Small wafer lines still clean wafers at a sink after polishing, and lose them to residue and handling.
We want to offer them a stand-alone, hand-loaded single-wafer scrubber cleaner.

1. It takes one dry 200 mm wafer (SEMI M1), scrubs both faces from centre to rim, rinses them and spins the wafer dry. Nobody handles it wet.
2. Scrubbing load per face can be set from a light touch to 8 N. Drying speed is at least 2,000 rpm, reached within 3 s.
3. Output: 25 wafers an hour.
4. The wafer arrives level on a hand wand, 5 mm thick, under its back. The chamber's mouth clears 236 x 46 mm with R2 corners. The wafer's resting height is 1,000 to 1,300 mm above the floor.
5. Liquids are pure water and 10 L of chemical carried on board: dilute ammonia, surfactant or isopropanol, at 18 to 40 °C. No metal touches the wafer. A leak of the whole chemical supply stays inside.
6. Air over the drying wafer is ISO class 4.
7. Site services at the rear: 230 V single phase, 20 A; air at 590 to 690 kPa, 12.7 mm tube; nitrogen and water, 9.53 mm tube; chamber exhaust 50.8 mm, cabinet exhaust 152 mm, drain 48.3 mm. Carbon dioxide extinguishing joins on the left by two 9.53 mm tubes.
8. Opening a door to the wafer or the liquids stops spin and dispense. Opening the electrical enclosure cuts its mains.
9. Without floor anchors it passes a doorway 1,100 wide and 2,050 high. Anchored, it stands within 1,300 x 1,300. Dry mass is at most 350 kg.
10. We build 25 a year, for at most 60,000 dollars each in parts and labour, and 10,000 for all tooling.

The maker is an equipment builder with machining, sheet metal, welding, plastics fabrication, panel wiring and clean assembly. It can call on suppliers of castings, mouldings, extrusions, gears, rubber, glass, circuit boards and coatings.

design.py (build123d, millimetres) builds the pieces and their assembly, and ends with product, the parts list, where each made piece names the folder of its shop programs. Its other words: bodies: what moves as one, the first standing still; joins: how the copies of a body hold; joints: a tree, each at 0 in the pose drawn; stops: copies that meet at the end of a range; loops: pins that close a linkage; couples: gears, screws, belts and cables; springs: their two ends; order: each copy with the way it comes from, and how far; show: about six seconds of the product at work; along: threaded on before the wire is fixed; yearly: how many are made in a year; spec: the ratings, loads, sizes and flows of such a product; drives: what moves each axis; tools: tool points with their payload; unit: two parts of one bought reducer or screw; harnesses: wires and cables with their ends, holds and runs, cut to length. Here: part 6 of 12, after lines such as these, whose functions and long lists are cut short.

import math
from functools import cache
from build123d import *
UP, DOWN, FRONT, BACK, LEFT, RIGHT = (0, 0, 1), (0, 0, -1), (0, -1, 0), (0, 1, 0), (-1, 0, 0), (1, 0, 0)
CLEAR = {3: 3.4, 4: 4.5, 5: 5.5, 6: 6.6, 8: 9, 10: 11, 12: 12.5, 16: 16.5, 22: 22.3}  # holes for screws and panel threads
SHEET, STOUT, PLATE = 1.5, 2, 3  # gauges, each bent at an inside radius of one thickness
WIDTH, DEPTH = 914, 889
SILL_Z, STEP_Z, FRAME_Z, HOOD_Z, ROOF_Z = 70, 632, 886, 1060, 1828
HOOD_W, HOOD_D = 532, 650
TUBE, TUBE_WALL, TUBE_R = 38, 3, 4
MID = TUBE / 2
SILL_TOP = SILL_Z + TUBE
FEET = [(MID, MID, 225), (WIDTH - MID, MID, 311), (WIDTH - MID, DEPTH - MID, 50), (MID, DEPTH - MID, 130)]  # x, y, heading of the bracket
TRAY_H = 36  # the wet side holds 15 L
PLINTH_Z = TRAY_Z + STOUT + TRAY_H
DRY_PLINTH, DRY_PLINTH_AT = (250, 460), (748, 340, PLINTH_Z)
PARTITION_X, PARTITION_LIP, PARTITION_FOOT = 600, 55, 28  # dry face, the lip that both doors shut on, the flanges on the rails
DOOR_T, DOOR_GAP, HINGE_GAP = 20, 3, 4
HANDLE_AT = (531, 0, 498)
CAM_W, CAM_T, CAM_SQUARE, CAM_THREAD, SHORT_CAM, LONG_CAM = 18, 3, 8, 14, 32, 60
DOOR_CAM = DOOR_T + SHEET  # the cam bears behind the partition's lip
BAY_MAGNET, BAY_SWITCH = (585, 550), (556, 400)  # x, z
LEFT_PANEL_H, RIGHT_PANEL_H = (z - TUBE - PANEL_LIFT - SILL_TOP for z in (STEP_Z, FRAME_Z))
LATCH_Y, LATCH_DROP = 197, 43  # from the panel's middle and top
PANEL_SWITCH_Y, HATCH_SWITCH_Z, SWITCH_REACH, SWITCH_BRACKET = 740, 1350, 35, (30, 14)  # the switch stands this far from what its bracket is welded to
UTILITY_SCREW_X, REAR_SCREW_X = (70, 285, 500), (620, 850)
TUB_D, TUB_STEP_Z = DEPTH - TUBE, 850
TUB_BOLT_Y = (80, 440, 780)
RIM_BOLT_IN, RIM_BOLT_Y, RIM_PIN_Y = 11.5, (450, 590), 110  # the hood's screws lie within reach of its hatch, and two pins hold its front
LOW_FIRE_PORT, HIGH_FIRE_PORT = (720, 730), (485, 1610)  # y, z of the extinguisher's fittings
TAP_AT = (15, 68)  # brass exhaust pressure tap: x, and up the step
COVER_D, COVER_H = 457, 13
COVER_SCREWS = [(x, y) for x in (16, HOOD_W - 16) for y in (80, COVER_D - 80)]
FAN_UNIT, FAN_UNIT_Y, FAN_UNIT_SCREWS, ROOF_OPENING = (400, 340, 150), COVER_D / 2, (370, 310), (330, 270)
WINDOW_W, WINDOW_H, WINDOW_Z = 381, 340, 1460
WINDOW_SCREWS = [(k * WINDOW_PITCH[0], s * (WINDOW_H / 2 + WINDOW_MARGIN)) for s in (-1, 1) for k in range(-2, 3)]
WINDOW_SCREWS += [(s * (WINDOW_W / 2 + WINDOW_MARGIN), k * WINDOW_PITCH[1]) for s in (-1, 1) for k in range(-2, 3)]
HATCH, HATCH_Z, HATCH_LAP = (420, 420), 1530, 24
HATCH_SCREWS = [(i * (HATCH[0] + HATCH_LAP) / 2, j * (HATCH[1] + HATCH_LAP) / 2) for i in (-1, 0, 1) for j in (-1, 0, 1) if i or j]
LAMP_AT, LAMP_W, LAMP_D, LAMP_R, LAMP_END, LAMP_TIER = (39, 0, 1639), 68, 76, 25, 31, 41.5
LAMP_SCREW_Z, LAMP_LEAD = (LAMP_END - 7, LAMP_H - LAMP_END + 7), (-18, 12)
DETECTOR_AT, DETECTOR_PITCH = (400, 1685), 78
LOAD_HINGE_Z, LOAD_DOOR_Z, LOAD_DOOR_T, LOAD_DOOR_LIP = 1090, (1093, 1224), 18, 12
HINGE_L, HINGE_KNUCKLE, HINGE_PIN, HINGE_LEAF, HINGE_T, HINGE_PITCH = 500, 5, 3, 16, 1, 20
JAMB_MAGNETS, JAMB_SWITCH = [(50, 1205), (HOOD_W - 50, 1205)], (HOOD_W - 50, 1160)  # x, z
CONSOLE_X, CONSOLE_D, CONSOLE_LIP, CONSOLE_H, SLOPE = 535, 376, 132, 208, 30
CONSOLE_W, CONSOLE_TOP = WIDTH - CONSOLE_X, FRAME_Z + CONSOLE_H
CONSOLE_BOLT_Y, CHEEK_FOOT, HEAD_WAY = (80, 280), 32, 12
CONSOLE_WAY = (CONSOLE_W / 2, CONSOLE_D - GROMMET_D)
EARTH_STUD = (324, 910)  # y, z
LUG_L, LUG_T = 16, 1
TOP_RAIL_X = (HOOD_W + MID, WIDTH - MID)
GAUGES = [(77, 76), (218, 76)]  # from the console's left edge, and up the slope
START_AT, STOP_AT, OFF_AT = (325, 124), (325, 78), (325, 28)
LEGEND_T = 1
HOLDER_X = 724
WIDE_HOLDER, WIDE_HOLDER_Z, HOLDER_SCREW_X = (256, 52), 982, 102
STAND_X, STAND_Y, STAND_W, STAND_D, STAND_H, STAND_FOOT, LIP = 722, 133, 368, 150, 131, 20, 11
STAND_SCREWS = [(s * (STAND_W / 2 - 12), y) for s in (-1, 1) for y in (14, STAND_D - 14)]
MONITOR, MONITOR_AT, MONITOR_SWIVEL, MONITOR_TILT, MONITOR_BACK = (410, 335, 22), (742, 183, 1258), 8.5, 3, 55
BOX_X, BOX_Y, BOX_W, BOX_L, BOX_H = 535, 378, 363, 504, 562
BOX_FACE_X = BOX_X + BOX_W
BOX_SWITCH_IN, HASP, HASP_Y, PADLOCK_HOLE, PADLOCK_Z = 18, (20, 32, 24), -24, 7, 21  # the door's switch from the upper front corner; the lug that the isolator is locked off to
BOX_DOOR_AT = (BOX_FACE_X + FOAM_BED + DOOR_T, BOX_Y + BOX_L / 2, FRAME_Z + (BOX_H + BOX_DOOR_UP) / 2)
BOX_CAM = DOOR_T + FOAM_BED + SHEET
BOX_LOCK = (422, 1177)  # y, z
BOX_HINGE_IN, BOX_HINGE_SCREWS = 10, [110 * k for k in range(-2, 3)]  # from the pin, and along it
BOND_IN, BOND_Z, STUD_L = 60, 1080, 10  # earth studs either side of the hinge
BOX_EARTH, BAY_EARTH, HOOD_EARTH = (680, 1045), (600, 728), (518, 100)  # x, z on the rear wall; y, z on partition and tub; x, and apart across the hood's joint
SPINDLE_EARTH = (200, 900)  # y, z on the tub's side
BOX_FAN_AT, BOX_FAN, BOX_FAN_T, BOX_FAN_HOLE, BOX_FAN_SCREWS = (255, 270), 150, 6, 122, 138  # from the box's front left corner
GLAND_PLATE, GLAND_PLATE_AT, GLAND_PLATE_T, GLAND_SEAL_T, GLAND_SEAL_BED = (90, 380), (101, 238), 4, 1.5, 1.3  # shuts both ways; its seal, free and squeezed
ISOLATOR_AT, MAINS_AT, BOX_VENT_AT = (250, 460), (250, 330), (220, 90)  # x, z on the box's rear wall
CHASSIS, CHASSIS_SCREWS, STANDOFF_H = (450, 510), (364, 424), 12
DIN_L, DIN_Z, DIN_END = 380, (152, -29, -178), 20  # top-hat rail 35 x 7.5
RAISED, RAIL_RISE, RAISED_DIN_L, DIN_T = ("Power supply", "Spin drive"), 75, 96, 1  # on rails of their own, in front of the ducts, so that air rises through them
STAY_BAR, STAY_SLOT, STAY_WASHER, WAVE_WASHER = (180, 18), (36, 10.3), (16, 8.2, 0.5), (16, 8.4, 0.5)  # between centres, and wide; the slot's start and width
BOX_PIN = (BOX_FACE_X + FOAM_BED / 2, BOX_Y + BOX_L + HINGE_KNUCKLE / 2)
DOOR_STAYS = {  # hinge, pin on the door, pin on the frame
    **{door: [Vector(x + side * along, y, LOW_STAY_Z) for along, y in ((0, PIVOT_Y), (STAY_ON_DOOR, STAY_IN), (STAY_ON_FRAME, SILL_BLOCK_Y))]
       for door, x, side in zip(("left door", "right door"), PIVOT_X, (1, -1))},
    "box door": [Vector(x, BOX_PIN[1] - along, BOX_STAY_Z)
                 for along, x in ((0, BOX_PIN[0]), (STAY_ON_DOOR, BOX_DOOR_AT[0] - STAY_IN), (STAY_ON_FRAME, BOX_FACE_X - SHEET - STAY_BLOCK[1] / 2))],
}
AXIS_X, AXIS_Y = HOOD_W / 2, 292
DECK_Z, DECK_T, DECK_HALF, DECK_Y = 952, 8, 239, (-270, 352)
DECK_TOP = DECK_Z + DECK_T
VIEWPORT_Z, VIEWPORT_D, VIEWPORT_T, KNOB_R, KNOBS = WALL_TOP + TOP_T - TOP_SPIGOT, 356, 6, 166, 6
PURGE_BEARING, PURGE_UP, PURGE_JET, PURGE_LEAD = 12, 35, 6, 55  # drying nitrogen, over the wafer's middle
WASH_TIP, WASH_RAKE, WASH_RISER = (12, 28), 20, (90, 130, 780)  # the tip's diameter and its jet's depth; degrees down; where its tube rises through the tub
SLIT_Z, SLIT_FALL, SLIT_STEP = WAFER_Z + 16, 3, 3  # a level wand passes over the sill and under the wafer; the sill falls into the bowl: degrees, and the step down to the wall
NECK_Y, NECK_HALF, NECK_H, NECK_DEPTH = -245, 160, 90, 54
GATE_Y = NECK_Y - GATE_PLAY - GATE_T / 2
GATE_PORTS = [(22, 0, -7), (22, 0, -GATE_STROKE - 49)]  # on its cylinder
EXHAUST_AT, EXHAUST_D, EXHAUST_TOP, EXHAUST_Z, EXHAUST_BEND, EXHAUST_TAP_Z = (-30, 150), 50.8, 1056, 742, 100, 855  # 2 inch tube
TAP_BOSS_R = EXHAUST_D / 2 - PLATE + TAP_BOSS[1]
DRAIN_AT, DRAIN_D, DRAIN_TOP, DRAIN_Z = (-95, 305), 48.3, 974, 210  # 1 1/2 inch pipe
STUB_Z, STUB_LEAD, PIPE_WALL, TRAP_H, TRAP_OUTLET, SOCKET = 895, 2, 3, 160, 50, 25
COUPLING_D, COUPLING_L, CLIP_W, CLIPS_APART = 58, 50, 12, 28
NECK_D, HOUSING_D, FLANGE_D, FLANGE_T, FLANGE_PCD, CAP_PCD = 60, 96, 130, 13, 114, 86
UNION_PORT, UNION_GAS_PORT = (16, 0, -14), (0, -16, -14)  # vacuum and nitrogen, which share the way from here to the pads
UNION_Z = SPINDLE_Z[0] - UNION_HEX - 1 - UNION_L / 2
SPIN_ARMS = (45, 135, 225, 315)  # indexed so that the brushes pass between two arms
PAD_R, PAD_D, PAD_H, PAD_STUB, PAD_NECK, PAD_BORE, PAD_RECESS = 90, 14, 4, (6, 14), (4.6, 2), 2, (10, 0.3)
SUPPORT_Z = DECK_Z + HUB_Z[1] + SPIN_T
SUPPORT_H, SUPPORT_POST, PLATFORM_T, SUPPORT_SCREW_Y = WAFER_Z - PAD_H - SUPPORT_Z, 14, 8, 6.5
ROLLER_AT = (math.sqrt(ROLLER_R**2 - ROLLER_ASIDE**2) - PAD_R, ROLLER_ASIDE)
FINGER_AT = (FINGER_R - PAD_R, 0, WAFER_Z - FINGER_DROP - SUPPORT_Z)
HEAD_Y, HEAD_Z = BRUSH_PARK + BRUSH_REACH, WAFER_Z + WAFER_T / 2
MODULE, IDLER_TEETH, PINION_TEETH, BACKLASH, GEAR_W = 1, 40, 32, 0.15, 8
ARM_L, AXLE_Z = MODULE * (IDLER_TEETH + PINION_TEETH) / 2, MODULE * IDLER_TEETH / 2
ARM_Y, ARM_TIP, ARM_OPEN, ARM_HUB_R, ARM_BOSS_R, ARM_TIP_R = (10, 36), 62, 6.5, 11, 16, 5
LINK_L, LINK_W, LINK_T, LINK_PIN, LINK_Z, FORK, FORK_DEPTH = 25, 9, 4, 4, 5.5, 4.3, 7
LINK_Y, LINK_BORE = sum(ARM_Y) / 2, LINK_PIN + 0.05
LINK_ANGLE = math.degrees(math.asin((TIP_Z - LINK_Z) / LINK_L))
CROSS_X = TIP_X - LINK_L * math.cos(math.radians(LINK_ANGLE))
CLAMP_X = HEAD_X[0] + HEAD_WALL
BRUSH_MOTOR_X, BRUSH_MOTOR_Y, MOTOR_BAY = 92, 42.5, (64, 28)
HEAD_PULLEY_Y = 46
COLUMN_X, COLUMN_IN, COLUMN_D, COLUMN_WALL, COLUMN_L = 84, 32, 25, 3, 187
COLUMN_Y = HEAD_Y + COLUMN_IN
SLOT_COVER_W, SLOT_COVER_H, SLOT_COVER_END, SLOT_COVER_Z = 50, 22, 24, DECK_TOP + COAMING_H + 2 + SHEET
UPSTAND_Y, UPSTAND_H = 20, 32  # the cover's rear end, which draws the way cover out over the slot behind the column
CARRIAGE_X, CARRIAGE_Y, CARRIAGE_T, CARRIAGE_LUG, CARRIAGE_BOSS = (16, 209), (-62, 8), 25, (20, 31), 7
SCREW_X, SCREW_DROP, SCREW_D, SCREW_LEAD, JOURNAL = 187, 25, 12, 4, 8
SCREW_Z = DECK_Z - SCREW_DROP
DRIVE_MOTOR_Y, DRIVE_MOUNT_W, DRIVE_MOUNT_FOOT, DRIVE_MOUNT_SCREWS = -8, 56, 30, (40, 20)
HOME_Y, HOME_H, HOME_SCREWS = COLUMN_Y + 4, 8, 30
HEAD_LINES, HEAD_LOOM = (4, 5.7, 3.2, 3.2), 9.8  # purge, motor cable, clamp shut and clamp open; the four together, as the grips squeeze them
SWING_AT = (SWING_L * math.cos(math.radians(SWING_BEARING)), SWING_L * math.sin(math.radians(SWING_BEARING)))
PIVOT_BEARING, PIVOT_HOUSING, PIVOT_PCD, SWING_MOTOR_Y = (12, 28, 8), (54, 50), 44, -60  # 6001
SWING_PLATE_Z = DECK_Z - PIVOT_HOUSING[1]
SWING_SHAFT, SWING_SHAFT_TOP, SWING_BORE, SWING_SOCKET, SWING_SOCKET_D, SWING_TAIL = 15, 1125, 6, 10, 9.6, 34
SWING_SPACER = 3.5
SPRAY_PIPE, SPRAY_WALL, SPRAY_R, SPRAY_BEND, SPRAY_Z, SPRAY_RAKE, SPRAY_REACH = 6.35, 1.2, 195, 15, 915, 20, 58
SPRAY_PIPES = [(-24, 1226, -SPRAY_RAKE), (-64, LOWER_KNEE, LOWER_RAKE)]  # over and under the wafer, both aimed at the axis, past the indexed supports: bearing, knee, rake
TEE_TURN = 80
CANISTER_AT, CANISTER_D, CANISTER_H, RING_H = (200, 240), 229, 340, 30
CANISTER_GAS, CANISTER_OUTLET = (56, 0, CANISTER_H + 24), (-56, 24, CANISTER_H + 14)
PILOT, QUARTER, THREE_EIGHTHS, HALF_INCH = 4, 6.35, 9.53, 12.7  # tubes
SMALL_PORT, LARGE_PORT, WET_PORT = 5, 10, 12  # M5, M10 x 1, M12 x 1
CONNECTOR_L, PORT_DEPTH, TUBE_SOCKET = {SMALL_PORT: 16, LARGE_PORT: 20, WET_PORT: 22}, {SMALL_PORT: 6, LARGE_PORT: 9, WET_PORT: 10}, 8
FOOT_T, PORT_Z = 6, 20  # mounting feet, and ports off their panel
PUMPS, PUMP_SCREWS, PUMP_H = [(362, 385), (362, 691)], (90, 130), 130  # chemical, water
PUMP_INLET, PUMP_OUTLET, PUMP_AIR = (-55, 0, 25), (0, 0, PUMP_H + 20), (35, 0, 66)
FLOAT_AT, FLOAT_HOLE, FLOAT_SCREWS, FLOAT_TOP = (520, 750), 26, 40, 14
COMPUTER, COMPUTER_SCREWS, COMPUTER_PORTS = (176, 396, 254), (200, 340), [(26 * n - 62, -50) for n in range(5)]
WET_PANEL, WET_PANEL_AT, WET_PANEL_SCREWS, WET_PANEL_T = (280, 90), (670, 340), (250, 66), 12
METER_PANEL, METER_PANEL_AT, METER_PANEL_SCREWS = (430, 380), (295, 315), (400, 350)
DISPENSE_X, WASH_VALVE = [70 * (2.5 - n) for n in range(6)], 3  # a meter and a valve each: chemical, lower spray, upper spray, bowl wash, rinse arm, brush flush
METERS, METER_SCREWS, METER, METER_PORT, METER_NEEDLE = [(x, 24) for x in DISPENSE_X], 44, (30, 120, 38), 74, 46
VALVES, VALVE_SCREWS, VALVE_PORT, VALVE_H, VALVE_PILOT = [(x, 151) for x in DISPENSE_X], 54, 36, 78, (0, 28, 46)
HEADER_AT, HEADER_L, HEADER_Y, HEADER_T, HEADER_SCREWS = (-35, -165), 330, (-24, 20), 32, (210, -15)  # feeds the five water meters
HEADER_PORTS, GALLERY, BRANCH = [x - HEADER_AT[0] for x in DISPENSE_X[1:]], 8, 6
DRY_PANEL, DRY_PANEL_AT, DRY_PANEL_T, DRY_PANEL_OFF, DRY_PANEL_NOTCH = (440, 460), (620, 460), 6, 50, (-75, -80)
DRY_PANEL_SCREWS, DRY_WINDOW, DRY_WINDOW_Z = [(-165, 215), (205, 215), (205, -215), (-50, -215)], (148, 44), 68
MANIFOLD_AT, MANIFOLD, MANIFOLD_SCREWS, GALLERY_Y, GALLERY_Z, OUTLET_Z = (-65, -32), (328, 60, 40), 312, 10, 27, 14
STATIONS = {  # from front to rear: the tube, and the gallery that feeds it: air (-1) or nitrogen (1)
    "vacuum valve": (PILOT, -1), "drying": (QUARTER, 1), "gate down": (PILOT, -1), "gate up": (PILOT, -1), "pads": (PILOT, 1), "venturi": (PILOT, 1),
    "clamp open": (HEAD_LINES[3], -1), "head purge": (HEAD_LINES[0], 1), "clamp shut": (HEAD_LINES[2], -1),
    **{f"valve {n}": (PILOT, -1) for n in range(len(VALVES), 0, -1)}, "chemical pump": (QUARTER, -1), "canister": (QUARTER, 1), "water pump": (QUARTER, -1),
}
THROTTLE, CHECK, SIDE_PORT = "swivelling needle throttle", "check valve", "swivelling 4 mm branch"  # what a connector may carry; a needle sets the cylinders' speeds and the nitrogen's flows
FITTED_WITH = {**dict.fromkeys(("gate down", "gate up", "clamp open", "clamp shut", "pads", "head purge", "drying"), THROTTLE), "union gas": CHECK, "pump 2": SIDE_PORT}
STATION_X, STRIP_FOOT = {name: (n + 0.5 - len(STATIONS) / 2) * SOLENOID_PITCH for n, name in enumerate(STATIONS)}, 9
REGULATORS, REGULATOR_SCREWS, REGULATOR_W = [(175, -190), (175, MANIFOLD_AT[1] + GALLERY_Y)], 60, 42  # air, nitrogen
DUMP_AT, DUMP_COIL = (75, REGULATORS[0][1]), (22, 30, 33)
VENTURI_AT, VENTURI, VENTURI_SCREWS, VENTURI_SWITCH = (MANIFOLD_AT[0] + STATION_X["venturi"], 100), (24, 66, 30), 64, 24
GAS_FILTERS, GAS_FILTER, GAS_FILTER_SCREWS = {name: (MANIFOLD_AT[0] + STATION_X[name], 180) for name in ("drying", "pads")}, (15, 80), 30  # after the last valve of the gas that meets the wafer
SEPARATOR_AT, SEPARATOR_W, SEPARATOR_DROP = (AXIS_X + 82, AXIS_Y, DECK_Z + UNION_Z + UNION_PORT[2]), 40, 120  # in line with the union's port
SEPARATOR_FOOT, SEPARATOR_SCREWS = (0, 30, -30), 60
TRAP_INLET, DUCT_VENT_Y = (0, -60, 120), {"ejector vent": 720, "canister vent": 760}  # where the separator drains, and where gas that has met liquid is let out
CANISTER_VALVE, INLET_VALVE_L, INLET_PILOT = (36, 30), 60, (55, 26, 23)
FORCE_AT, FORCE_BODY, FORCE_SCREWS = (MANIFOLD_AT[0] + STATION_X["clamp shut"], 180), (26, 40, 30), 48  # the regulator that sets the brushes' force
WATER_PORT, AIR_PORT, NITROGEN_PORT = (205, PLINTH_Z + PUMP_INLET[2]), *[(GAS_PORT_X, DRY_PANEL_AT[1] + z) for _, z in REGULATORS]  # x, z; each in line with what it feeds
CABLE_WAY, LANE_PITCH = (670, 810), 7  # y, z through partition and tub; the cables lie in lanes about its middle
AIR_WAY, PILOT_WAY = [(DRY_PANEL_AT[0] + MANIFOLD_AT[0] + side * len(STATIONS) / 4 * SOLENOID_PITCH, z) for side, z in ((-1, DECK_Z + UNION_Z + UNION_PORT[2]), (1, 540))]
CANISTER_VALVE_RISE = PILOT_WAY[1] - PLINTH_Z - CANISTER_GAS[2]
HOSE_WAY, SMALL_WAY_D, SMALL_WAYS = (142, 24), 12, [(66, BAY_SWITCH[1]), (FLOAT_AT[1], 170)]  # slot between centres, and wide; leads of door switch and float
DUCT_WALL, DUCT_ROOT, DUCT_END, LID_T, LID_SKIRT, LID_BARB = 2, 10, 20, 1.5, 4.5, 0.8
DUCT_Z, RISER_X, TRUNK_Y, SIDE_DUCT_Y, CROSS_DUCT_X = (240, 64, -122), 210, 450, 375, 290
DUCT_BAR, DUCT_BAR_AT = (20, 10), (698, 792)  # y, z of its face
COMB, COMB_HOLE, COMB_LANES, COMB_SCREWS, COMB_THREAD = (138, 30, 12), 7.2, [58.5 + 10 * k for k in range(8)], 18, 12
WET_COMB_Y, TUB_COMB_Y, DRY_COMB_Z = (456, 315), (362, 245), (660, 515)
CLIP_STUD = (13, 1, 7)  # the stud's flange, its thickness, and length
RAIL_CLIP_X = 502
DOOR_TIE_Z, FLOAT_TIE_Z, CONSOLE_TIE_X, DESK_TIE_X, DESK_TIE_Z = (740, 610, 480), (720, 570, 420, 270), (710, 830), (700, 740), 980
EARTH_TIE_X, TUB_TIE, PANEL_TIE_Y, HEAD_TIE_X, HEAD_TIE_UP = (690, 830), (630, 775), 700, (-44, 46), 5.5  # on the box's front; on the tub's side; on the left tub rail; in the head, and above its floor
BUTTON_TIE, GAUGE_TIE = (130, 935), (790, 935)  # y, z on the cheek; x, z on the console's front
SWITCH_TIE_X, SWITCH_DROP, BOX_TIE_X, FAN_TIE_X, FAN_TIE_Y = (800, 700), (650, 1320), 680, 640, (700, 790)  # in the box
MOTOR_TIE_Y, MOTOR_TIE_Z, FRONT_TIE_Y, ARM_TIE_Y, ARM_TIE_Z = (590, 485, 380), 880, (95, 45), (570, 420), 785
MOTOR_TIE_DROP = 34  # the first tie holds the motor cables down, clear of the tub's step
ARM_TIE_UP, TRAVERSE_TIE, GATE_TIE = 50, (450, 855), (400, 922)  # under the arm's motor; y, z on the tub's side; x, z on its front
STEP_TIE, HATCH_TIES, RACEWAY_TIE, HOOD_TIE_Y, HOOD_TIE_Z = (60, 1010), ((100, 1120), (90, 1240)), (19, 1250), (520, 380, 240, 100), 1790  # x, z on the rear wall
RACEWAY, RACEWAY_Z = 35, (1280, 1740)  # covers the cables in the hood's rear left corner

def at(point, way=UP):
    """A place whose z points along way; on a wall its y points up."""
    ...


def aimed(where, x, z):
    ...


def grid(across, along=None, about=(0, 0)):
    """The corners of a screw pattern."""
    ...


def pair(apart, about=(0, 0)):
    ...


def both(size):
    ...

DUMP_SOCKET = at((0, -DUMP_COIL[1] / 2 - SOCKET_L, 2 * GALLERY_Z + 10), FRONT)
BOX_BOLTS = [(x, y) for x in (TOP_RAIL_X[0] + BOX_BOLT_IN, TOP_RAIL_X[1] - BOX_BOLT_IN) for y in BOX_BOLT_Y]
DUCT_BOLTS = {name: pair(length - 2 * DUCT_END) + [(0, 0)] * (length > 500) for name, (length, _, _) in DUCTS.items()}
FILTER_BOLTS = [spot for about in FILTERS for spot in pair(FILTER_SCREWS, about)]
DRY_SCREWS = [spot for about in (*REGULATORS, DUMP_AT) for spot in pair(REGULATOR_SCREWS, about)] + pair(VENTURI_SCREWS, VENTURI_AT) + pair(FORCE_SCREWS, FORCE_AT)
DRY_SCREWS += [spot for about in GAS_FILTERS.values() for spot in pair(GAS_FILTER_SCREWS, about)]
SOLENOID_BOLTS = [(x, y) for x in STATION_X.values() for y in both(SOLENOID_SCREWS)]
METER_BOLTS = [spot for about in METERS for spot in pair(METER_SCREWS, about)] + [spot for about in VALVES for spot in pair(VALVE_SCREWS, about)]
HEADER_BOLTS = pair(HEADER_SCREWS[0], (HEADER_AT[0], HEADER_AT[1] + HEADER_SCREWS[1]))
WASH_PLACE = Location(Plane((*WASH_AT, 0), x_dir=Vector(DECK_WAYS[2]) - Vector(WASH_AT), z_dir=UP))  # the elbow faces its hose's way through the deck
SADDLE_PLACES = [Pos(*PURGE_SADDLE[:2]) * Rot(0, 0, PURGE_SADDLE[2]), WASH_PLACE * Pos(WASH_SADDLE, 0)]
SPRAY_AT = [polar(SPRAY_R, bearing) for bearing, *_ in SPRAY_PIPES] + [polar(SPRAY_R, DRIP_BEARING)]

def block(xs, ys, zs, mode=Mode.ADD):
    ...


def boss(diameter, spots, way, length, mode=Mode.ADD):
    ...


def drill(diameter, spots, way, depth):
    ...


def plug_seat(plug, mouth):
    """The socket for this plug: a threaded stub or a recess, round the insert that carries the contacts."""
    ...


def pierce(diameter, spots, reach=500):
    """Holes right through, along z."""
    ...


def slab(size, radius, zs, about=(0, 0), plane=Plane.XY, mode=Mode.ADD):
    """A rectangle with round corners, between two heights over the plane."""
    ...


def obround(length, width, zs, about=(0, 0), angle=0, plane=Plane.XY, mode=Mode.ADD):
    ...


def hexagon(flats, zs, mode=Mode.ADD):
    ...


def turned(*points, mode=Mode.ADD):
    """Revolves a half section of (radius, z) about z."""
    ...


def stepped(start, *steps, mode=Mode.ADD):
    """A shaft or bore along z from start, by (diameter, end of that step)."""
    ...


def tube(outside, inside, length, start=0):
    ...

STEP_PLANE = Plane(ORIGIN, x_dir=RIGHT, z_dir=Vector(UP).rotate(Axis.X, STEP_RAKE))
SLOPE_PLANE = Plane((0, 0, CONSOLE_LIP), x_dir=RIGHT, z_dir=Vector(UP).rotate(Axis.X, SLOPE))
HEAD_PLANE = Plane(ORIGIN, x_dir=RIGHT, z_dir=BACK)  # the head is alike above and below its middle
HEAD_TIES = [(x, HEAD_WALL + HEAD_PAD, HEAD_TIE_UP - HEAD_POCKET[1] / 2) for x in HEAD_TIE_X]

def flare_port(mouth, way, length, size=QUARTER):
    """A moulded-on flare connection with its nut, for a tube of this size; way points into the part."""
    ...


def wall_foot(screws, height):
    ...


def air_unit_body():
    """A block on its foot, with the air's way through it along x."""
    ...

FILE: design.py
def make_gas_filter(bore):
    """In line along y, on its foot."""
    diameter, length = GAS_FILTER
    with BuildPart() as housing:
        wall_foot(GAS_FILTER_SCREWS, 16)
        block(both(diameter - 4), both(16), (FOOT_T, OUTLET_Z))
        boss(diameter, [(0, 12 - length / 2, OUTLET_Z)], BACK, length - 24)
        boss(diameter - 4, [(0, -length / 2, OUTLET_Z)], BACK, length)
        drill(bore, [(0, -length / 2, OUTLET_Z)], BACK, length)
    return housing.part


def make_canister_valve():
    """Screwed into the canister's gas port. Gas comes in along -x past a regulator and a check valve; when that line is let off, the canister vents along y."""
    rise, shank = CANISTER_VALVE_RISE, PORT_DEPTH[LARGE_PORT] - 1.5
    with BuildPart() as valve:
        stepped(-shank, (LARGE_PORT, 0))
        hexagon(14, (0, 10))
        slab(CANISTER_VALVE, 3, (10, rise + 12))
        boss(24, [(0, 0, rise - 8)], FRONT, 40)  # knob
        drill(QUARTER, [(0, 0, rise)], RIGHT, CANISTER_VALVE[0])
        drill(QUARTER, [(0, 0, rise / 2)], BACK, CANISTER_VALVE[1])
        drill(PILOT, [(0, 0, -shank)], UP, shank + rise + PILOT)
    return valve.part


def make_inlet_valve():
    """Screws on the inner end of the water's bulkhead; its pilot head stands along x."""
    x, y, middle = INLET_PILOT
    with BuildPart() as valve:
        hexagon(22, (-12, 4))
        slab((38, 38), 3, (4, 2 * middle - 4))
        boss(36, [(0, 0, middle)], RIGHT, x + 10)
        boss(9, [INLET_PILOT], FRONT, y)
        flare_port((0, 0, INLET_VALVE_L), DOWN, INLET_VALVE_L - middle, THREE_EIGHTHS)
        stepped(-12, (16, 2), (QUARTER, middle), mode=Mode.SUBTRACT)
        drill(PILOT, [INLET_PILOT], FRONT, TUBE_SOCKET)
    return valve.part


def make_flow_meter():
    """Fed at its foot, past the float and the needle valve, out at the top."""
    width, height, depth = METER
    with BuildPart() as meter:
        wall_foot(METER_SCREWS, 40)
        slab((width, height), 3, (FOOT_T, depth))
        boss(8, [(0, METER_NEEDLE, depth)], UP, 10)
        boss(20, [(0, METER_NEEDLE, depth + 10)], UP, 12)
        obround(METER_NEEDLE, 16, (PORT_Z, depth), angle=90, mode=Mode.SUBTRACT)  # opens on the sight tube
        for y, way in zip(both(2 * METER_PORT), (BACK, FRONT)):
            flare_port((0, y, PORT_Z), way, METER_PORT)
    return meter.part


def make_dump_valve():
    top = 2 * GALLERY_Z - FOOT_T
    with BuildPart() as valve:
        air_unit_body()
        slab(DUMP_COIL, 3, (top, top + DUMP_COIL[2]))
        boss(16, [(0, -REGULATOR_W / 2, GALLERY_Z)], FRONT, 26)  # silencer
        plug_seat("M12", DUMP_SOCKET)
    return valve.part


def make_float_switch():
    with BuildPart() as switch:
        wall_foot(FLOAT_SCREWS, 34)
        stepped(3 - TRAY_H, (FLOAT_HOLE - 2, -14), (8, 14))
    return switch.part


def make_drain_cock():
    """Seated on z = 0; its nozzle points along -y."""
    shank = PORT_DEPTH[LARGE_PORT] - 1.5
    with BuildPart() as cock:
        stepped(-shank, (LARGE_PORT, 0), (16, 26), (6, 30))
        hexagon(17, (0, 7))
        boss(10, [(0, 0, 18)], FRONT, 30)
        obround(18, 6, (30, 33))  # handle
        drill(BRANCH, [(0, 0, -shank)], UP, shank + 22)
        drill(BRANCH - 1, [(0, 0, 18)], FRONT, 30)
    return cock.part


def make_home_switch():
    with BuildPart() as switch:
        slab((HOME_SCREWS + 10, 16), 2, (-HOME_H, 0))
        pierce(CLEAR[3], pair(HOME_SCREWS))
        drill(6, [(x, y, -HOME_H) for x, y in pair(HOME_SCREWS)], UP, 3)
    return switch.part


@cache
def make_hose_clip():
    with BuildPart() as clip:
        tube(COUPLING_D + 0.4, COUPLING_D - 1.2, CLIP_W, -CLIP_W / 2)  # tight, sunk into the rubber
        boss(10, [(-COUPLING_D / 2 - 4.8, -12, 0)], BACK, 24)  # worm
    return clip.part


def make_drain_trap():
    """A bottle trap: the dip tube ends under the outlet's level, and takes the side inlet."""
    bore, outlet = DRAIN_D - 2 * PIPE_WALL, (0, 0, DRAIN_Z - PLINTH_Z)
    with BuildPart() as trap:
        stepped(0, (90, TRAP_H - SOCKET), (DRAIN_D + 10, TRAP_H))
        boss(DRAIN_D + 10, [outlet], BACK, TRAP_OUTLET + SOCKET)
        turned((0, 4), (41, 4), (41, TRAP_H - SOCKET - 4), (DRAIN_D / 2, TRAP_H - SOCKET - 4), (DRAIN_D / 2, 30), (0, 30), mode=Mode.SUBTRACT)
        boss(12, [TRAP_INLET], BACK, -TRAP_INLET[1])
        drill(QUARTER, [TRAP_INLET], BACK, -TRAP_INLET[1])
        stepped(20, (bore, TRAP_H - SOCKET), (DRAIN_D, TRAP_H), mode=Mode.SUBTRACT)
        drill(bore, [Vector(outlet) + (0, 30, 0)], BACK, TRAP_OUTLET)
        drill(DRAIN_D, [Vector(outlet) + (0, TRAP_OUTLET, 0)], BACK, SOCKET)
    return trap.part


# Where the modules stand

TUB, HOOD = Pos(0, 0, STEP_Z), Pos(0, 0, HOOD_Z)
CONSOLE, BOX = Pos(CONSOLE_X, 0, FRAME_Z), Pos(BOX_X, BOX_Y, FRAME_Z)
ON_SLOPE = CONSOLE * Location(SLOPE_PLANE)
ON_MONITOR = Pos(MONITOR_AT) * Rot(0, 0, MONITOR_SWIVEL) * Rot(90 - MONITOR_TILT, 0, 0)
ON_WINDOW = at((AXIS_X, SHEET, WINDOW_Z), FRONT)
ON_HATCH = at((AXIS_X, HOOD_D, HATCH_Z), BACK)
ON_CHASSIS = BOX * at((STANDOFF_H, BOX_L / 2, BOX_H / 2), RIGHT)
ON_WET_PANEL = at((PARTITION_X - SHEET - WET_PANEL_T, *WET_PANEL_AT), LEFT)
ON_METER_PANEL = at((PARTITION_X - SHEET - WET_PANEL_T, *METER_PANEL_AT), LEFT)
ON_DRY_PANEL = at((PARTITION_X + DRY_PANEL_OFF + DRY_PANEL_T, *DRY_PANEL_AT), RIGHT)
ON_MANIFOLD, ON_VENTURI, ON_FORCE, ON_DUMP = (ON_DRY_PANEL * Pos(*spot) for spot in (MANIFOLD_AT, VENTURI_AT, FORCE_AT, DUMP_AT))
ON_HEADER, ON_CANISTER = ON_METER_PANEL * Pos(*HEADER_AT), Pos(*CANISTER_AT, PLINTH_Z)
ON_REGULATORS, ON_PUMPS = [ON_DRY_PANEL * Pos(*spot) for spot in REGULATORS], [Pos(*spot, PLINTH_Z) for spot in PUMPS]
ON_HANDLE, ON_LOCK = at(HANDLE_AT, FRONT), at((BOX_DOOR_AT[0], *BOX_LOCK), RIGHT)
ON_ISOLATOR = BOX * at((ISOLATOR_AT[0], BOX_L, ISOLATOR_AT[1]), BACK)
LOAD_HINGE = at((AXIS_X, 0, LOAD_HINGE_Z), LEFT)
BOX_HINGE = Location(Plane((*BOX_PIN, BOX_DOOR_AT[2]), x_dir=BACK, z_dir=DOWN))
PANELS = [at((0, DEPTH / 2, SILL_TOP + LEFT_PANEL_H / 2), LEFT), at((WIDTH, DEPTH / 2, SILL_TOP + RIGHT_PANEL_H / 2), RIGHT)]
LATCHES = [panel * Pos(x, height / 2 - LATCH_DROP) for panel, height in zip(PANELS, (LEFT_PANEL_H, RIGHT_PANEL_H)) for x in both(2 * LATCH_Y)]
ANCHORS = [Pos(x, y) * Rot(0, 0, heading) for x, y, heading in FEET]
DIALS = [ON_SLOPE * Pos(*spot) for spot in GAUGES]
START, STOP, OFF = (ON_SLOPE * Pos(*spot, LEGEND_T) for spot in (START_AT, STOP_AT, OFF_AT))
MAGNETS = [at((x, DOOR_T, z), FRONT) for x, z in (*JAMB_MAGNETS, BAY_MAGNET)]

DOOR_SWITCHES = [  # load door, left door, left panel, rear hatch, box door
    *[at((x, DOOR_T, z), FRONT) for x, z in (JAMB_SWITCH, BAY_SWITCH)],
    at((DOOR_T, PANEL_SWITCH_Y, STEP_Z - TUBE - SWITCH_REACH), LEFT),
    aimed((SHEET + RACEWAY + SWITCH_REACH, HOOD_D + SHEET - DOOR_T, HATCH_SWITCH_Z), DOWN, BACK),
    BOX * at((BOX_W, BOX_SWITCH_IN, BOX_H - BOX_SWITCH_IN), RIGHT),
]
PORTS = [at((0, *HIGH_FIRE_PORT), LEFT), at((0, *LOW_FIRE_PORT), LEFT), *[at((x, DEPTH + SHEET, z), BACK) for x, z in (WATER_PORT, NITROGEN_PORT, AIR_PORT)]]
ON_INLET_VALVE, ON_CANISTER_VALVE = at((WATER_PORT[0], DEPTH + SHEET - 24, WATER_PORT[1]), FRONT), ON_CANISTER * Pos(CANISTER_GAS)
MAINS = BOX * at((MAINS_AT[0], BOX_L, MAINS_AT[1]), BACK)
ON_GLAND_PLATE = BOX * Pos(*GLAND_PLATE_AT, STOUT + GLAND_SEAL_BED)
TAP = Pos(0, HOOD_D, TUB_STEP_Z) * Location(STEP_PLANE) * Pos(*TAP_AT)
BEHIND = at((0, 0, -SHEET), DOWN)  # from a sheet's face to its back
ON_EARTH_STUD = at((WIDTH - SHEET, *EARTH_STUD), LEFT) * Rot(0, 0, -90)
BOND_STUDS = {  # the copy that each is welded to, and its place; the lug points along -y
    "door strap": ("Box wrap-1", at((BOX_FACE_X - BOND_IN, BOX_Y + BOX_L - SHEET, BOND_Z), FRONT)),
    "door": ("Box door-1", at((BOX_DOOR_AT[0] - SHEET, BOX_Y + BOX_L - BOND_IN, BOND_Z), LEFT)),
    "box": ("Box wrap-1", aimed((BOX_EARTH[0], BOX_Y + BOX_L - SHEET, BOX_EARTH[1]), DOWN, FRONT)),
    "frame": ("Partition-1", aimed((PARTITION_X, *BAY_EARTH), FRONT, RIGHT)),
    "tub": ("Tub side-1", aimed((HOOD_W - SHEET, *BAY_EARTH), BACK, LEFT)),
    "spindle strap": ("Tub side-1", aimed((HOOD_W - SHEET, *SPINDLE_EARTH), DOWN, LEFT)),
    "hood strap": ("Tub step-1", aimed((HOOD_EARTH[0], HOOD_D - SHEET, HOOD_Z - HOOD_EARTH[1] / 2), LEFT, FRONT)),
    "hood": ("Hood side-1", at((HOOD_EARTH[0], HOOD_D - SHEET, HOOD_Z + HOOD_EARTH[1] / 2), FRONT)),
}
EARTH_SEATS = {**{name: stud * Pos(0, 0, LUG_T) for name, (_, stud) in BOND_STUDS.items()},
               "console": ON_EARTH_STUD, "spindle": Pos(AXIS_X, AXIS_Y, DECK_Z) * aimed((0, -FLANGE_PCD / 2, -FLANGE_T), FRONT, DOWN)}
BOX_HINGE_SEATS = [BOX_HINGE * at((HINGE_T - HINGE_KNUCKLE / 2, -BOX_HINGE_IN, z), RIGHT) for z in BOX_HINGE_SCREWS]

CHAMBER = Pos(AXIS_X, AXIS_Y)
DECK = CHAMBER * Pos(0, 0, DECK_Z)
NECK = CHAMBER * Pos(0, NECK_Y, SLIT_Z)
GATE_CYLINDER, UNION = DECK * Pos(0, GATE_Y), DECK * Pos(0, 0, UNION_Z)
ON_VACUUM_VALVE = UNION * at(UNION_PORT, RIGHT)
SPINDLE = DECK * Rot(0, 0, SPIN_ARMS[0])
SUPPORTS = [CHAMBER * Rot(0, 0, angle) * Pos(PAD_R, 0, SUPPORT_Z) for angle in SPIN_ARMS]
ROLLERS = [support * Pos(*ROLLER_AT, SUPPORT_H) for support in SUPPORTS]
FINGERS = [support * Pos(FINGER_AT) for support in SUPPORTS]
HEAD = CHAMBER * Pos(0, HEAD_Y, HEAD_Z)
IN_HEAD = HEAD * Location(HEAD_PLANE)
ARMS = [IN_HEAD * Pos(ARM_L, -side * AXLE_Z) * Rot(0, 0, side * ARM_OPEN) for side in (1, -1)]  # upper, lower
IDLERS = [ARMS[0] * Rot(0, 0, 180 / IDLER_TEETH), ARMS[1]]
BRUSHES = [ARMS[0] * Pos(-ARM_L, 0), ARMS[1] * Pos(-ARM_L, 0) * Rot(0, 0, 180 / PINION_TEETH)]
LINKS = [IN_HEAD * Pos(CROSS_X, -side * LINK_Z, LINK_Y) * Rot(0, 0, -side * LINK_ANGLE) for side in (1, -1)]
CLAMP = HEAD * at((CLAMP_X, LINK_Y, 0), RIGHT)
COLUMN = CHAMBER * Pos(COLUMN_X, COLUMN_Y)
WAY_COVER = COLUMN * Pos(0, UPSTAND_Y, SLOT_COVER_Z)
BARB = CHAMBER * Pos(*EXHAUST_AT) * at((0, TAP_BOSS_R, EXHAUST_TAP_Z), BACK)
DUCT_VENTS = {name: at((AXIS_X + EXHAUST_AT[0] + TAP_BOSS_R, y, EXHAUST_Z), RIGHT) for name, y in DUCT_VENT_Y.items()}
ON_SEPARATOR_BAR = Pos(SEPARATOR_AT) * at(SEPARATOR_FOOT, FRONT)
BALL_SCREW = CHAMBER * at((SCREW_X, 0, SCREW_Z), BACK)
NUT_Y = COLUMN_Y + CARRIAGE_Y[0]
PIVOT = CHAMBER * Pos(*SWING_AT)
STEPPERS = [IN_HEAD * Pos(BRUSH_MOTOR_X, 0, BRUSH_MOTOR_Y), BALL_SCREW * Pos(0, 0, DRIVE_MOTOR_Y), PIVOT * at((0, SWING_MOTOR_Y, SWING_PLATE_Z), DOWN)]
SMALL_PULLEYS = [IN_HEAD * Pos(BRUSH_MOTOR_X, 0, HEAD_PULLEY_Y), STEPPERS[2] * Pos(0, 0, SWING_SPACER)]
HEAD_PULLEY, ARM_PULLEY = IDLERS[1] * Pos(0, 0, HEAD_PULLEY_Y), PIVOT * at((0, 0, SWING_PLATE_Z - SWING_SPACER), DOWN)
HEAD_BELT = IN_HEAD * Pos(ARM_L, AXLE_Z, HEAD_PULLEY_Y) * Rot(0, 0, math.degrees(math.atan2(-AXLE_Z, BRUSH_MOTOR_X - ARM_L)))
PURGE = CHAMBER * Pos(0, 0, VIEWPORT_Z + VIEWPORT_T) * Rot(0, 0, PURGE_BEARING)
WASH, *SADDLES = (CHAMBER * Pos(0, 0, VIEWPORT_Z) * place for place in (WASH_PLACE, *SADDLE_PLACES))
UPPER_FEED, LOWER_FEED, BRUSH_FEED = (CHAMBER * Pos(*pipe, SPRAY_Z) for pipe in SPRAY_AT)
RINSE_FEED = PIVOT * Pos(0, 0, SWING_PLATE_Z - SWING_TAIL)
CHEMICAL_TEE, WASH_FEED = UPPER_FEED * Rot(0, 0, TEE_TURN), Pos(WASH_RISER)
SPRAYS = [CHAMBER * Rot(0, 0, bearing) * Pos(SPRAY_R, 0) for bearing, *_ in SPRAY_PIPES]
JETS = [spray * Pos(0, 0, knee) * Rot(0, rake - 90, 0) * Pos(0, 0, SPRAY_REACH) for spray, (_, knee, rake) in zip(SPRAYS, SPRAY_PIPES)]


def on_rail(rail, x, kind=None):
    return ON_CHASSIS * Pos(x, DIN_Z[rail], PLATE + (DIN_T + RAIL_RISE) * (kind in RAISED))


def seats(place, spots, z=0, way=UP):
    return [place * at((x, y, z), way) for x, y in spots]


def point(place, *where):
    return (place * Pos(*where)).position


def door_swing(door):
    """How far a door opens, until the frame's pin reaches the end of the stay's slot."""
    hinge, on_door, on_frame = DOOR_STAYS[door]
    a, b = on_door - hinge, on_frame - hinge
    return round(math.degrees(math.acos((a.length**2 + b.length**2 - STAY_BAR[0] ** 2) / (2 * a.length * b.length))) - a.get_angle(b), 1)


def rail_clip(valve, feed):
    """Under the tub's rail, where the tube from this valve to its feed crosses it."""
    start, end = (Vector(p.X, p.Y, STEP_Z - TUBE) for p in (point(ON_METER_PANEL, *VALVES[valve], PORT_Z), point(feed)))
    return aimed(start + (end - start) * ((RAIL_CLIP_X - start.X) / (end.X - start.X)), end - start, DOWN)


STAYS = [aimed(on_door, on_frame - on_door, UP) * Pos(0, 0, STAY_WASHER[2]) for _, on_door, on_frame in DOOR_STAYS.values()]
STAY_PINS = [aimed(pins[n], way, UP) for n in (1, 2) for pins, way in zip(DOOR_STAYS.values(), (RIGHT, RIGHT, BACK))]  # three on the doors, three on the frame
ON_DUCTS = {
    "Wire duct": seats(ON_CHASSIS, [(0, z) for z in DUCT_Z], PLATE),
    "Riser duct": [ON_CHASSIS * Pos(x, 0, PLATE) * Rot(0, 0, 90) for x in both(2 * RISER_X)],
    "Trunk duct": [at((PARTITION_X, TRUNK_Y, CABLE_WAY[1]), RIGHT)],
    "Side duct": [at((HOOD_W - SHEET, SIDE_DUCT_Y, CABLE_WAY[1]), LEFT)],
    "Cross duct": [at((CROSS_DUCT_X, *DUCT_BAR_AT), FRONT)],
}
DUCT_SEATS = {name: [seat for place in places for seat in seats(place, DUCT_BOLTS[name], DUCT_WALL)] for name, places in ON_DUCTS.items()}
WET_COMBS = [aimed((PARTITION_X - SHEET, y, PILOT_WAY[1]), LEFT, FRONT) for y in WET_COMB_Y]
DRY_COMBS = [aimed((PARTITION_X, CONSOLE_WAY[1], z), RIGHT, UP) for z in DRY_COMB_Z]
TUB_COMBS = [aimed((HOOD_W - SHEET, y, AIR_WAY[1]), LEFT, FRONT) for y in TUB_COMB_Y]
TIE_STUDS = {  # the copy that each mount's stud is welded to, and its place
    **{f"door {n}": ("Partition-1", aimed((PARTITION_X, SMALL_WAYS[0][0], z), UP, RIGHT)) for n, z in enumerate(DOOR_TIE_Z, 1)},
    **{f"float {n}": ("Partition-1", aimed((PARTITION_X, SMALL_WAYS[1][0], z), UP, RIGHT)) for n, z in enumerate(FLOAT_TIE_Z, 1)},
    **{f"rail {n}": ("Head rail-1", aimed((x, TUBE, FRAME_Z - MID), RIGHT, BACK)) for n, x in enumerate(CONSOLE_TIE_X, 1)},
    **{f"motors {n}": ("Tub side-1", aimed((HOOD_W - SHEET, y, MOTOR_TIE_Z - MOTOR_TIE_DROP * (n == 1)), FRONT, LEFT)) for n, y in enumerate(MOTOR_TIE_Y, 1)},
    **{f"front {n}": ("Tub side-1", aimed((HOOD_W - SHEET, y, MOTOR_TIE_Z), UP, LEFT)) for n, y in enumerate(FRONT_TIE_Y, 1)},
    **{f"arm {n}": ("Tub front-1", aimed((SHEET, y, ARM_TIE_Z), FRONT, RIGHT)) for n, y in enumerate(ARM_TIE_Y, 1)},
    **{name: (wall, aimed((x, HOOD_D - SHEET, z), UP, FRONT)) for name, wall, (x, z) in (
        ("step", "Tub step-1", STEP_TIE), *[(f"rear wall {n}", "Hood side-1", where) for n, where in enumerate(HATCH_TIES, 1)], ("raceway", "Hood side-1", RACEWAY_TIE))},
    **{f"roof {n}": ("Hood front-1", aimed((SHEET, y, HOOD_TIE_Z), FRONT, RIGHT)) for n, y in enumerate(HOOD_TIE_Y, 1)},
    "buttons": ("Right cheek-1", aimed((WIDTH - SHEET, *BUTTON_TIE), UP, LEFT)),
    "gauges": ("Console skin-1", aimed((GAUGE_TIE[0], SHEET, GAUGE_TIE[1]), LEFT, BACK)),
    **{f"desk {n}": ("Box wrap-1", aimed((x, BOX_Y, DESK_TIE_Z), UP, FRONT)) for n, x in enumerate(DESK_TIE_X, 1)},
    **{f"box {n}": ("Box wrap-1", aimed((x, BOX_Y + SHEET, FRAME_Z + BOX_H - BOX_SWITCH_IN), LEFT, BACK)) for n, x in enumerate(SWITCH_TIE_X, 1)},
    "box 3": ("Box wrap-1", aimed((SWITCH_DROP[0], BOX_Y + SHEET, SWITCH_DROP[1]), UP, BACK)),
    "feed": ("Box wrap-1", aimed((BOX_TIE_X, BOX_Y + BOX_L - SHEET, FRAME_Z + BOX_H / 2 + DUCT_Z[0]), LEFT, FRONT)),
    **{f"valve {n + 1}": ("Tub rail-2", rail_clip(n, feed)) for n, feed in enumerate((WASH_FEED, RINSE_FEED, BRUSH_FEED), WASH_VALVE)},
    **{f"earth {n}": ("Box wrap-1", aimed((x, BOX_Y, ON_EARTH_STUD.position.Z), RIGHT, FRONT)) for n, x in enumerate(EARTH_TIE_X, 1)},
    **{name: ("Tub side-1", aimed((HOOD_W - SHEET, *where), FRONT, LEFT)) for name, where in (("tub", TUB_TIE), ("traverse tie", TRAVERSE_TIE))},
    "arm 3": ("Tub front-1", aimed((SHEET, STEPPERS[2].position.Y, ARM_TIE_Z + ARM_TIE_UP), UP, RIGHT)),
    "gate": ("Tub front-1", aimed((GATE_TIE[0], SHEET, GATE_TIE[1]), LEFT, BACK)),
    "left rail": ("Tub rail-1", aimed((TUBE, PANEL_TIE_Y, STEP_Z - MID), UP, RIGHT)),
    **{f"fan {n}": ("Box roof-1", aimed((FAN_TIE_X, y, FRAME_Z + BOX_H - STOUT), BACK, DOWN)) for n, y in enumerate(FAN_TIE_Y, 1)},
}
HEAD_MOUNTS = [HEAD * aimed(where, RIGHT, BACK) * Pos(0, 0, -CLIP_STUD[1]) for where in HEAD_TIES]
TIES = {**TIE_STUDS, **{f"head {n}": ("Head housing-1", place) for n, place in enumerate(HEAD_MOUNTS, 1)}}
ON_STATIONS = {name: ON_MANIFOLD * aimed((STATION_X[name], 0, MANIFOLD[2]), (side, 0, 0), UP) for name, (_, side) in STATIONS.items()}
OUTLETS = {name: ON_MANIFOLD * at((x, MANIFOLD[1] / 2, OUTLET_Z), BACK) for name, x in STATION_X.items()}
CONNECTORS = {  # tube, thread, seat
    **{name: (STATIONS[name][0], SMALL_PORT, seat) for name, seat in OUTLETS.items()},
    "air gallery": (THREE_EIGHTHS, LARGE_PORT, ON_MANIFOLD * at((0, -MANIFOLD[1] / 2, GALLERY_Z), FRONT)),
    "nitrogen gallery": (THREE_EIGHTHS, LARGE_PORT, ON_MANIFOLD * at((MANIFOLD[0] / 2, GALLERY_Y, GALLERY_Z), RIGHT)),
    **{f"{unit} {end}": (size if way == RIGHT else THREE_EIGHTHS, LARGE_PORT, place * at((way[0] * REGULATOR_W / 2, 0, GALLERY_Z), way))
       for unit, place, size in (("air", ON_REGULATORS[0], HALF_INCH), ("nitrogen", ON_REGULATORS[1], THREE_EIGHTHS), ("dump", ON_DUMP, THREE_EIGHTHS))
       for end, way in (("in", RIGHT), ("out", LEFT))},
    **{f"pump {n}": (QUARTER, SMALL_PORT, pump * at(PUMP_AIR, RIGHT)) for n, pump in enumerate(ON_PUMPS, 1)},
    **{f"gate {n}": (PILOT, SMALL_PORT, GATE_CYLINDER * at(seat, RIGHT)) for n, seat in enumerate(GATE_PORTS, 1)},
    "union gas": (PILOT, SMALL_PORT, UNION * at(UNION_GAS_PORT, FRONT)),
    **{name: (QUARTER, SMALL_PORT, seat) for name, seat in DUCT_VENTS.items()},
    "header in": (THREE_EIGHTHS, WET_PORT, ON_HEADER * at((-HEADER_L / 2, 0, PORT_Z), LEFT)),
    **{f"header {n}": (QUARTER, WET_PORT, ON_HEADER * at((x, HEADER_Y[1], PORT_Z), BACK)) for n, x in enumerate(HEADER_PORTS, 1)},
}
CONNECTOR_KINDS = {
    "Clamp throttle": (HEAD_LINES[2], SMALL_PORT, THROTTLE), "Pilot throttle": (PILOT, SMALL_PORT, THROTTLE), "Gas throttle": (QUARTER, SMALL_PORT, THROTTLE),
    "Pilot connector": (PILOT, SMALL_PORT, ""), "Check connector": (PILOT, SMALL_PORT, CHECK), "Gas connector": (QUARTER, SMALL_PORT, ""), "Branch connector": (QUARTER, SMALL_PORT, SIDE_PORT),
    "Supply connector": (THREE_EIGHTHS, LARGE_PORT, ""), "Inlet connector": (HALF_INCH, LARGE_PORT, ""),
    "Flare connector": (QUARTER, WET_PORT, ""), "Header connector": (THREE_EIGHTHS, WET_PORT, ""),
}
CONNECTOR_PORTS = {kind: [name for name, port in CONNECTORS.items() if (*port[:2], FITTED_WITH.get(name, "")) == sizes] for kind, sizes in CONNECTOR_KINDS.items()}
HEADER_FITTINGS, PIPE_GLANDS = [name for name in CONNECTORS if name.startswith("header")], seats(CHAMBER, SPRAY_AT, DECK_TOP, DOWN)
FACE_SEATS = [CONNECTORS[name][2] for name in HEADER_FITTINGS] + PIPE_GLANDS


# What the screws hold: (screw, the seats of their heads). Those of spindle, chuck, head, traverse, arm, pumps, fans, cams and pivots have a locking patch.
RIM_SPAN = HOOD_W - 2 * (SHEET + RIM_BOLT_IN)
RIM_BOLTS = [spot for y in RIM_BOLT_Y for spot in pair(RIM_SPAN, (AXIS_X, y))]
CONSOLE_BOLTS = [(x, y) for x in TOP_RAIL_X for y in CONSOLE_BOLT_Y]
SCREWS = {
    "utility panel": ("Button screw M5x12", [at((x, DEPTH + SHEET, z), BACK) for x in UTILITY_SCREW_X for z in (SILL_Z + MID, STEP_Z - MID)]),
    "rear panel": ("Button screw M5x12", [at((x, DEPTH + SHEET, z), BACK) for x in REAR_SCREW_X for z in (SILL_Z + MID, FRAME_Z - MID)]),
    "pumps": ("Cap screw M6x20", seats(Pos(), [spot for pump in PUMPS for spot in grid(*PUMP_SCREWS, pump)], PLINTH_Z + FOOT_T)),
    "float switch": ("Button screw M4x16", seats(Pos(), pair(FLOAT_SCREWS, FLOAT_AT), PLINTH_Z + FOOT_T)),
    "computer": ("Button screw M5x12", seats(Pos(DRY_PLINTH_AT), grid(*COMPUTER_SCREWS), STOUT)),
    "filters": ("Button screw M4x16", seats(ON_WET_PANEL, FILTER_BOLTS, FOOT_T)),
    "plumbing panel": ("Button screw M5x12", seats(ON_WET_PANEL, grid(*WET_PANEL_SCREWS), -WET_PANEL_T - SHEET, DOWN)),
    "air parts": ("Button screw M4x12", seats(ON_DRY_PANEL, DRY_SCREWS, FOOT_T)),

    "separator": ("Button screw M4x16", seats(ON_SEPARATOR_BAR, pair(SEPARATOR_SCREWS), FOOT_T)),
    "solenoids": ("Cap screw M3x12", seats(ON_MANIFOLD, SOLENOID_BOLTS, MANIFOLD[2] + FOOT_T)),
    "manifold": ("Cap screw M4x55", seats(ON_MANIFOLD, pair(MANIFOLD_SCREWS), MANIFOLD[2] + STRIP_FOOT)),
    "pillars": ("Button screw M5x12", seats(ON_DRY_PANEL, DRY_PANEL_SCREWS, -DRY_PANEL_T - DRY_PANEL_OFF - SHEET, DOWN)),
    "air panel": ("Cap screw M5x20", seats(ON_DRY_PANEL, DRY_PANEL_SCREWS)),
    "header": ("Cap screw M4x40", seats(ON_METER_PANEL, HEADER_BOLTS, HEADER_T)),
    **{job: ("Button screw M4x12", [comb * at((-SHEET, y, 0), LEFT) for comb in combs for y in both(COMB_SCREWS)])
       for job, combs in (("wet combs", WET_COMBS), ("dry combs", DRY_COMBS), ("tub combs", TUB_COMBS))},
    **{name.lower(): ("Button screw M4x8", places) for name, places in DUCT_SEATS.items()},
    "meters and valves": ("Button screw M4x16", seats(ON_METER_PANEL, METER_BOLTS, FOOT_T)),
    "meter panel": ("Button screw M5x12", seats(ON_METER_PANEL, grid(*METER_PANEL_SCREWS), -WET_PANEL_T - SHEET, DOWN)),
    "door cam": ("Button screw M5x12", seats(ON_HANDLE, [(0, 0)], -DOOR_CAM - CAM_T, DOWN)),
    "box cam": ("Button screw M5x12", seats(ON_LOCK, [(0, 0)], -BOX_CAM - CAM_T, DOWN)),
    "left cams": ("Button screw M5x12", [latch * at((0, 0, -TUBE - CAM_T), DOWN) for latch in LATCHES[:2]]),
    "right cams": ("Button screw M5x12", [latch * at((0, 0, -TUBE - CAM_T), DOWN) for latch in LATCHES[2:]]),
    "jamb magnets": ("Button screw M4x8", [magnet * BEHIND for magnet in MAGNETS[:2]]),
    "bay magnet": ("Button screw M4x8", [MAGNETS[2] * BEHIND]),
    "tub": ("Cap screw M6x20", seats(TUB, [(x, y) for x in (MID, HOOD_W - MID) for y in TUB_BOLT_Y], PLATE)),
    "hood": ("Cap screw M5x20", seats(HOOD, RIM_BOLTS, PLATE)),
    "window": ("Button screw M4x12", seats(ON_WINDOW, WINDOW_SCREWS, SHEET)),
    "lamp": ("Button screw M4x8", [Pos(LAMP_AT) * at((0, SHEET, z), BACK) for z in LAMP_SCREW_Z]),
    "flame detector": ("Button screw M4x8", [at((0, DETECTOR_AT[0], DETECTOR_AT[1] + z), LEFT) for z in both(DETECTOR_PITCH)]),
    "filter fan": ("Button screw M5x12", seats(Pos(AXIS_X, FAN_UNIT_Y), grid(*FAN_UNIT_SCREWS), ROOF_Z)),
    "top cover": ("Button screw M5x25", seats(Pos(), COVER_SCREWS, ROOF_Z + COVER_H)),
    "rear hatch": ("Button screw M4x8", seats(ON_HATCH, HATCH_SCREWS, SHEET)),
    "left cheek": ("Cap screw M6x20", seats(Pos(), CONSOLE_BOLTS[:2], FRAME_Z - TUBE_WALL, DOWN)),
    "right cheek": ("Cap screw M6x20", seats(Pos(), CONSOLE_BOLTS[2:], FRAME_Z - TUBE_WALL, DOWN)),
    "earth stud": ("Button screw M4x12", [at((WIDTH, *EARTH_STUD), RIGHT)]),
    "card holder": ("Button screw M3x8", seats(at((HOLDER_X, 0, WIDE_HOLDER_Z), FRONT), pair(2 * HOLDER_SCREW_X), SHEET)),
    "stand": ("Button screw M4x8", seats(Pos(STAND_X, STAND_Y), STAND_SCREWS, CONSOLE_TOP + STOUT)),
    "box": ("Button screw M5x12", seats(Pos(), BOX_BOLTS, FRAME_Z + STOUT)),
    "box fan": ("Button screw M4x12", seats(BOX, grid(BOX_FAN_SCREWS, about=BOX_FAN_AT), BOX_H + BOX_FAN_T)),
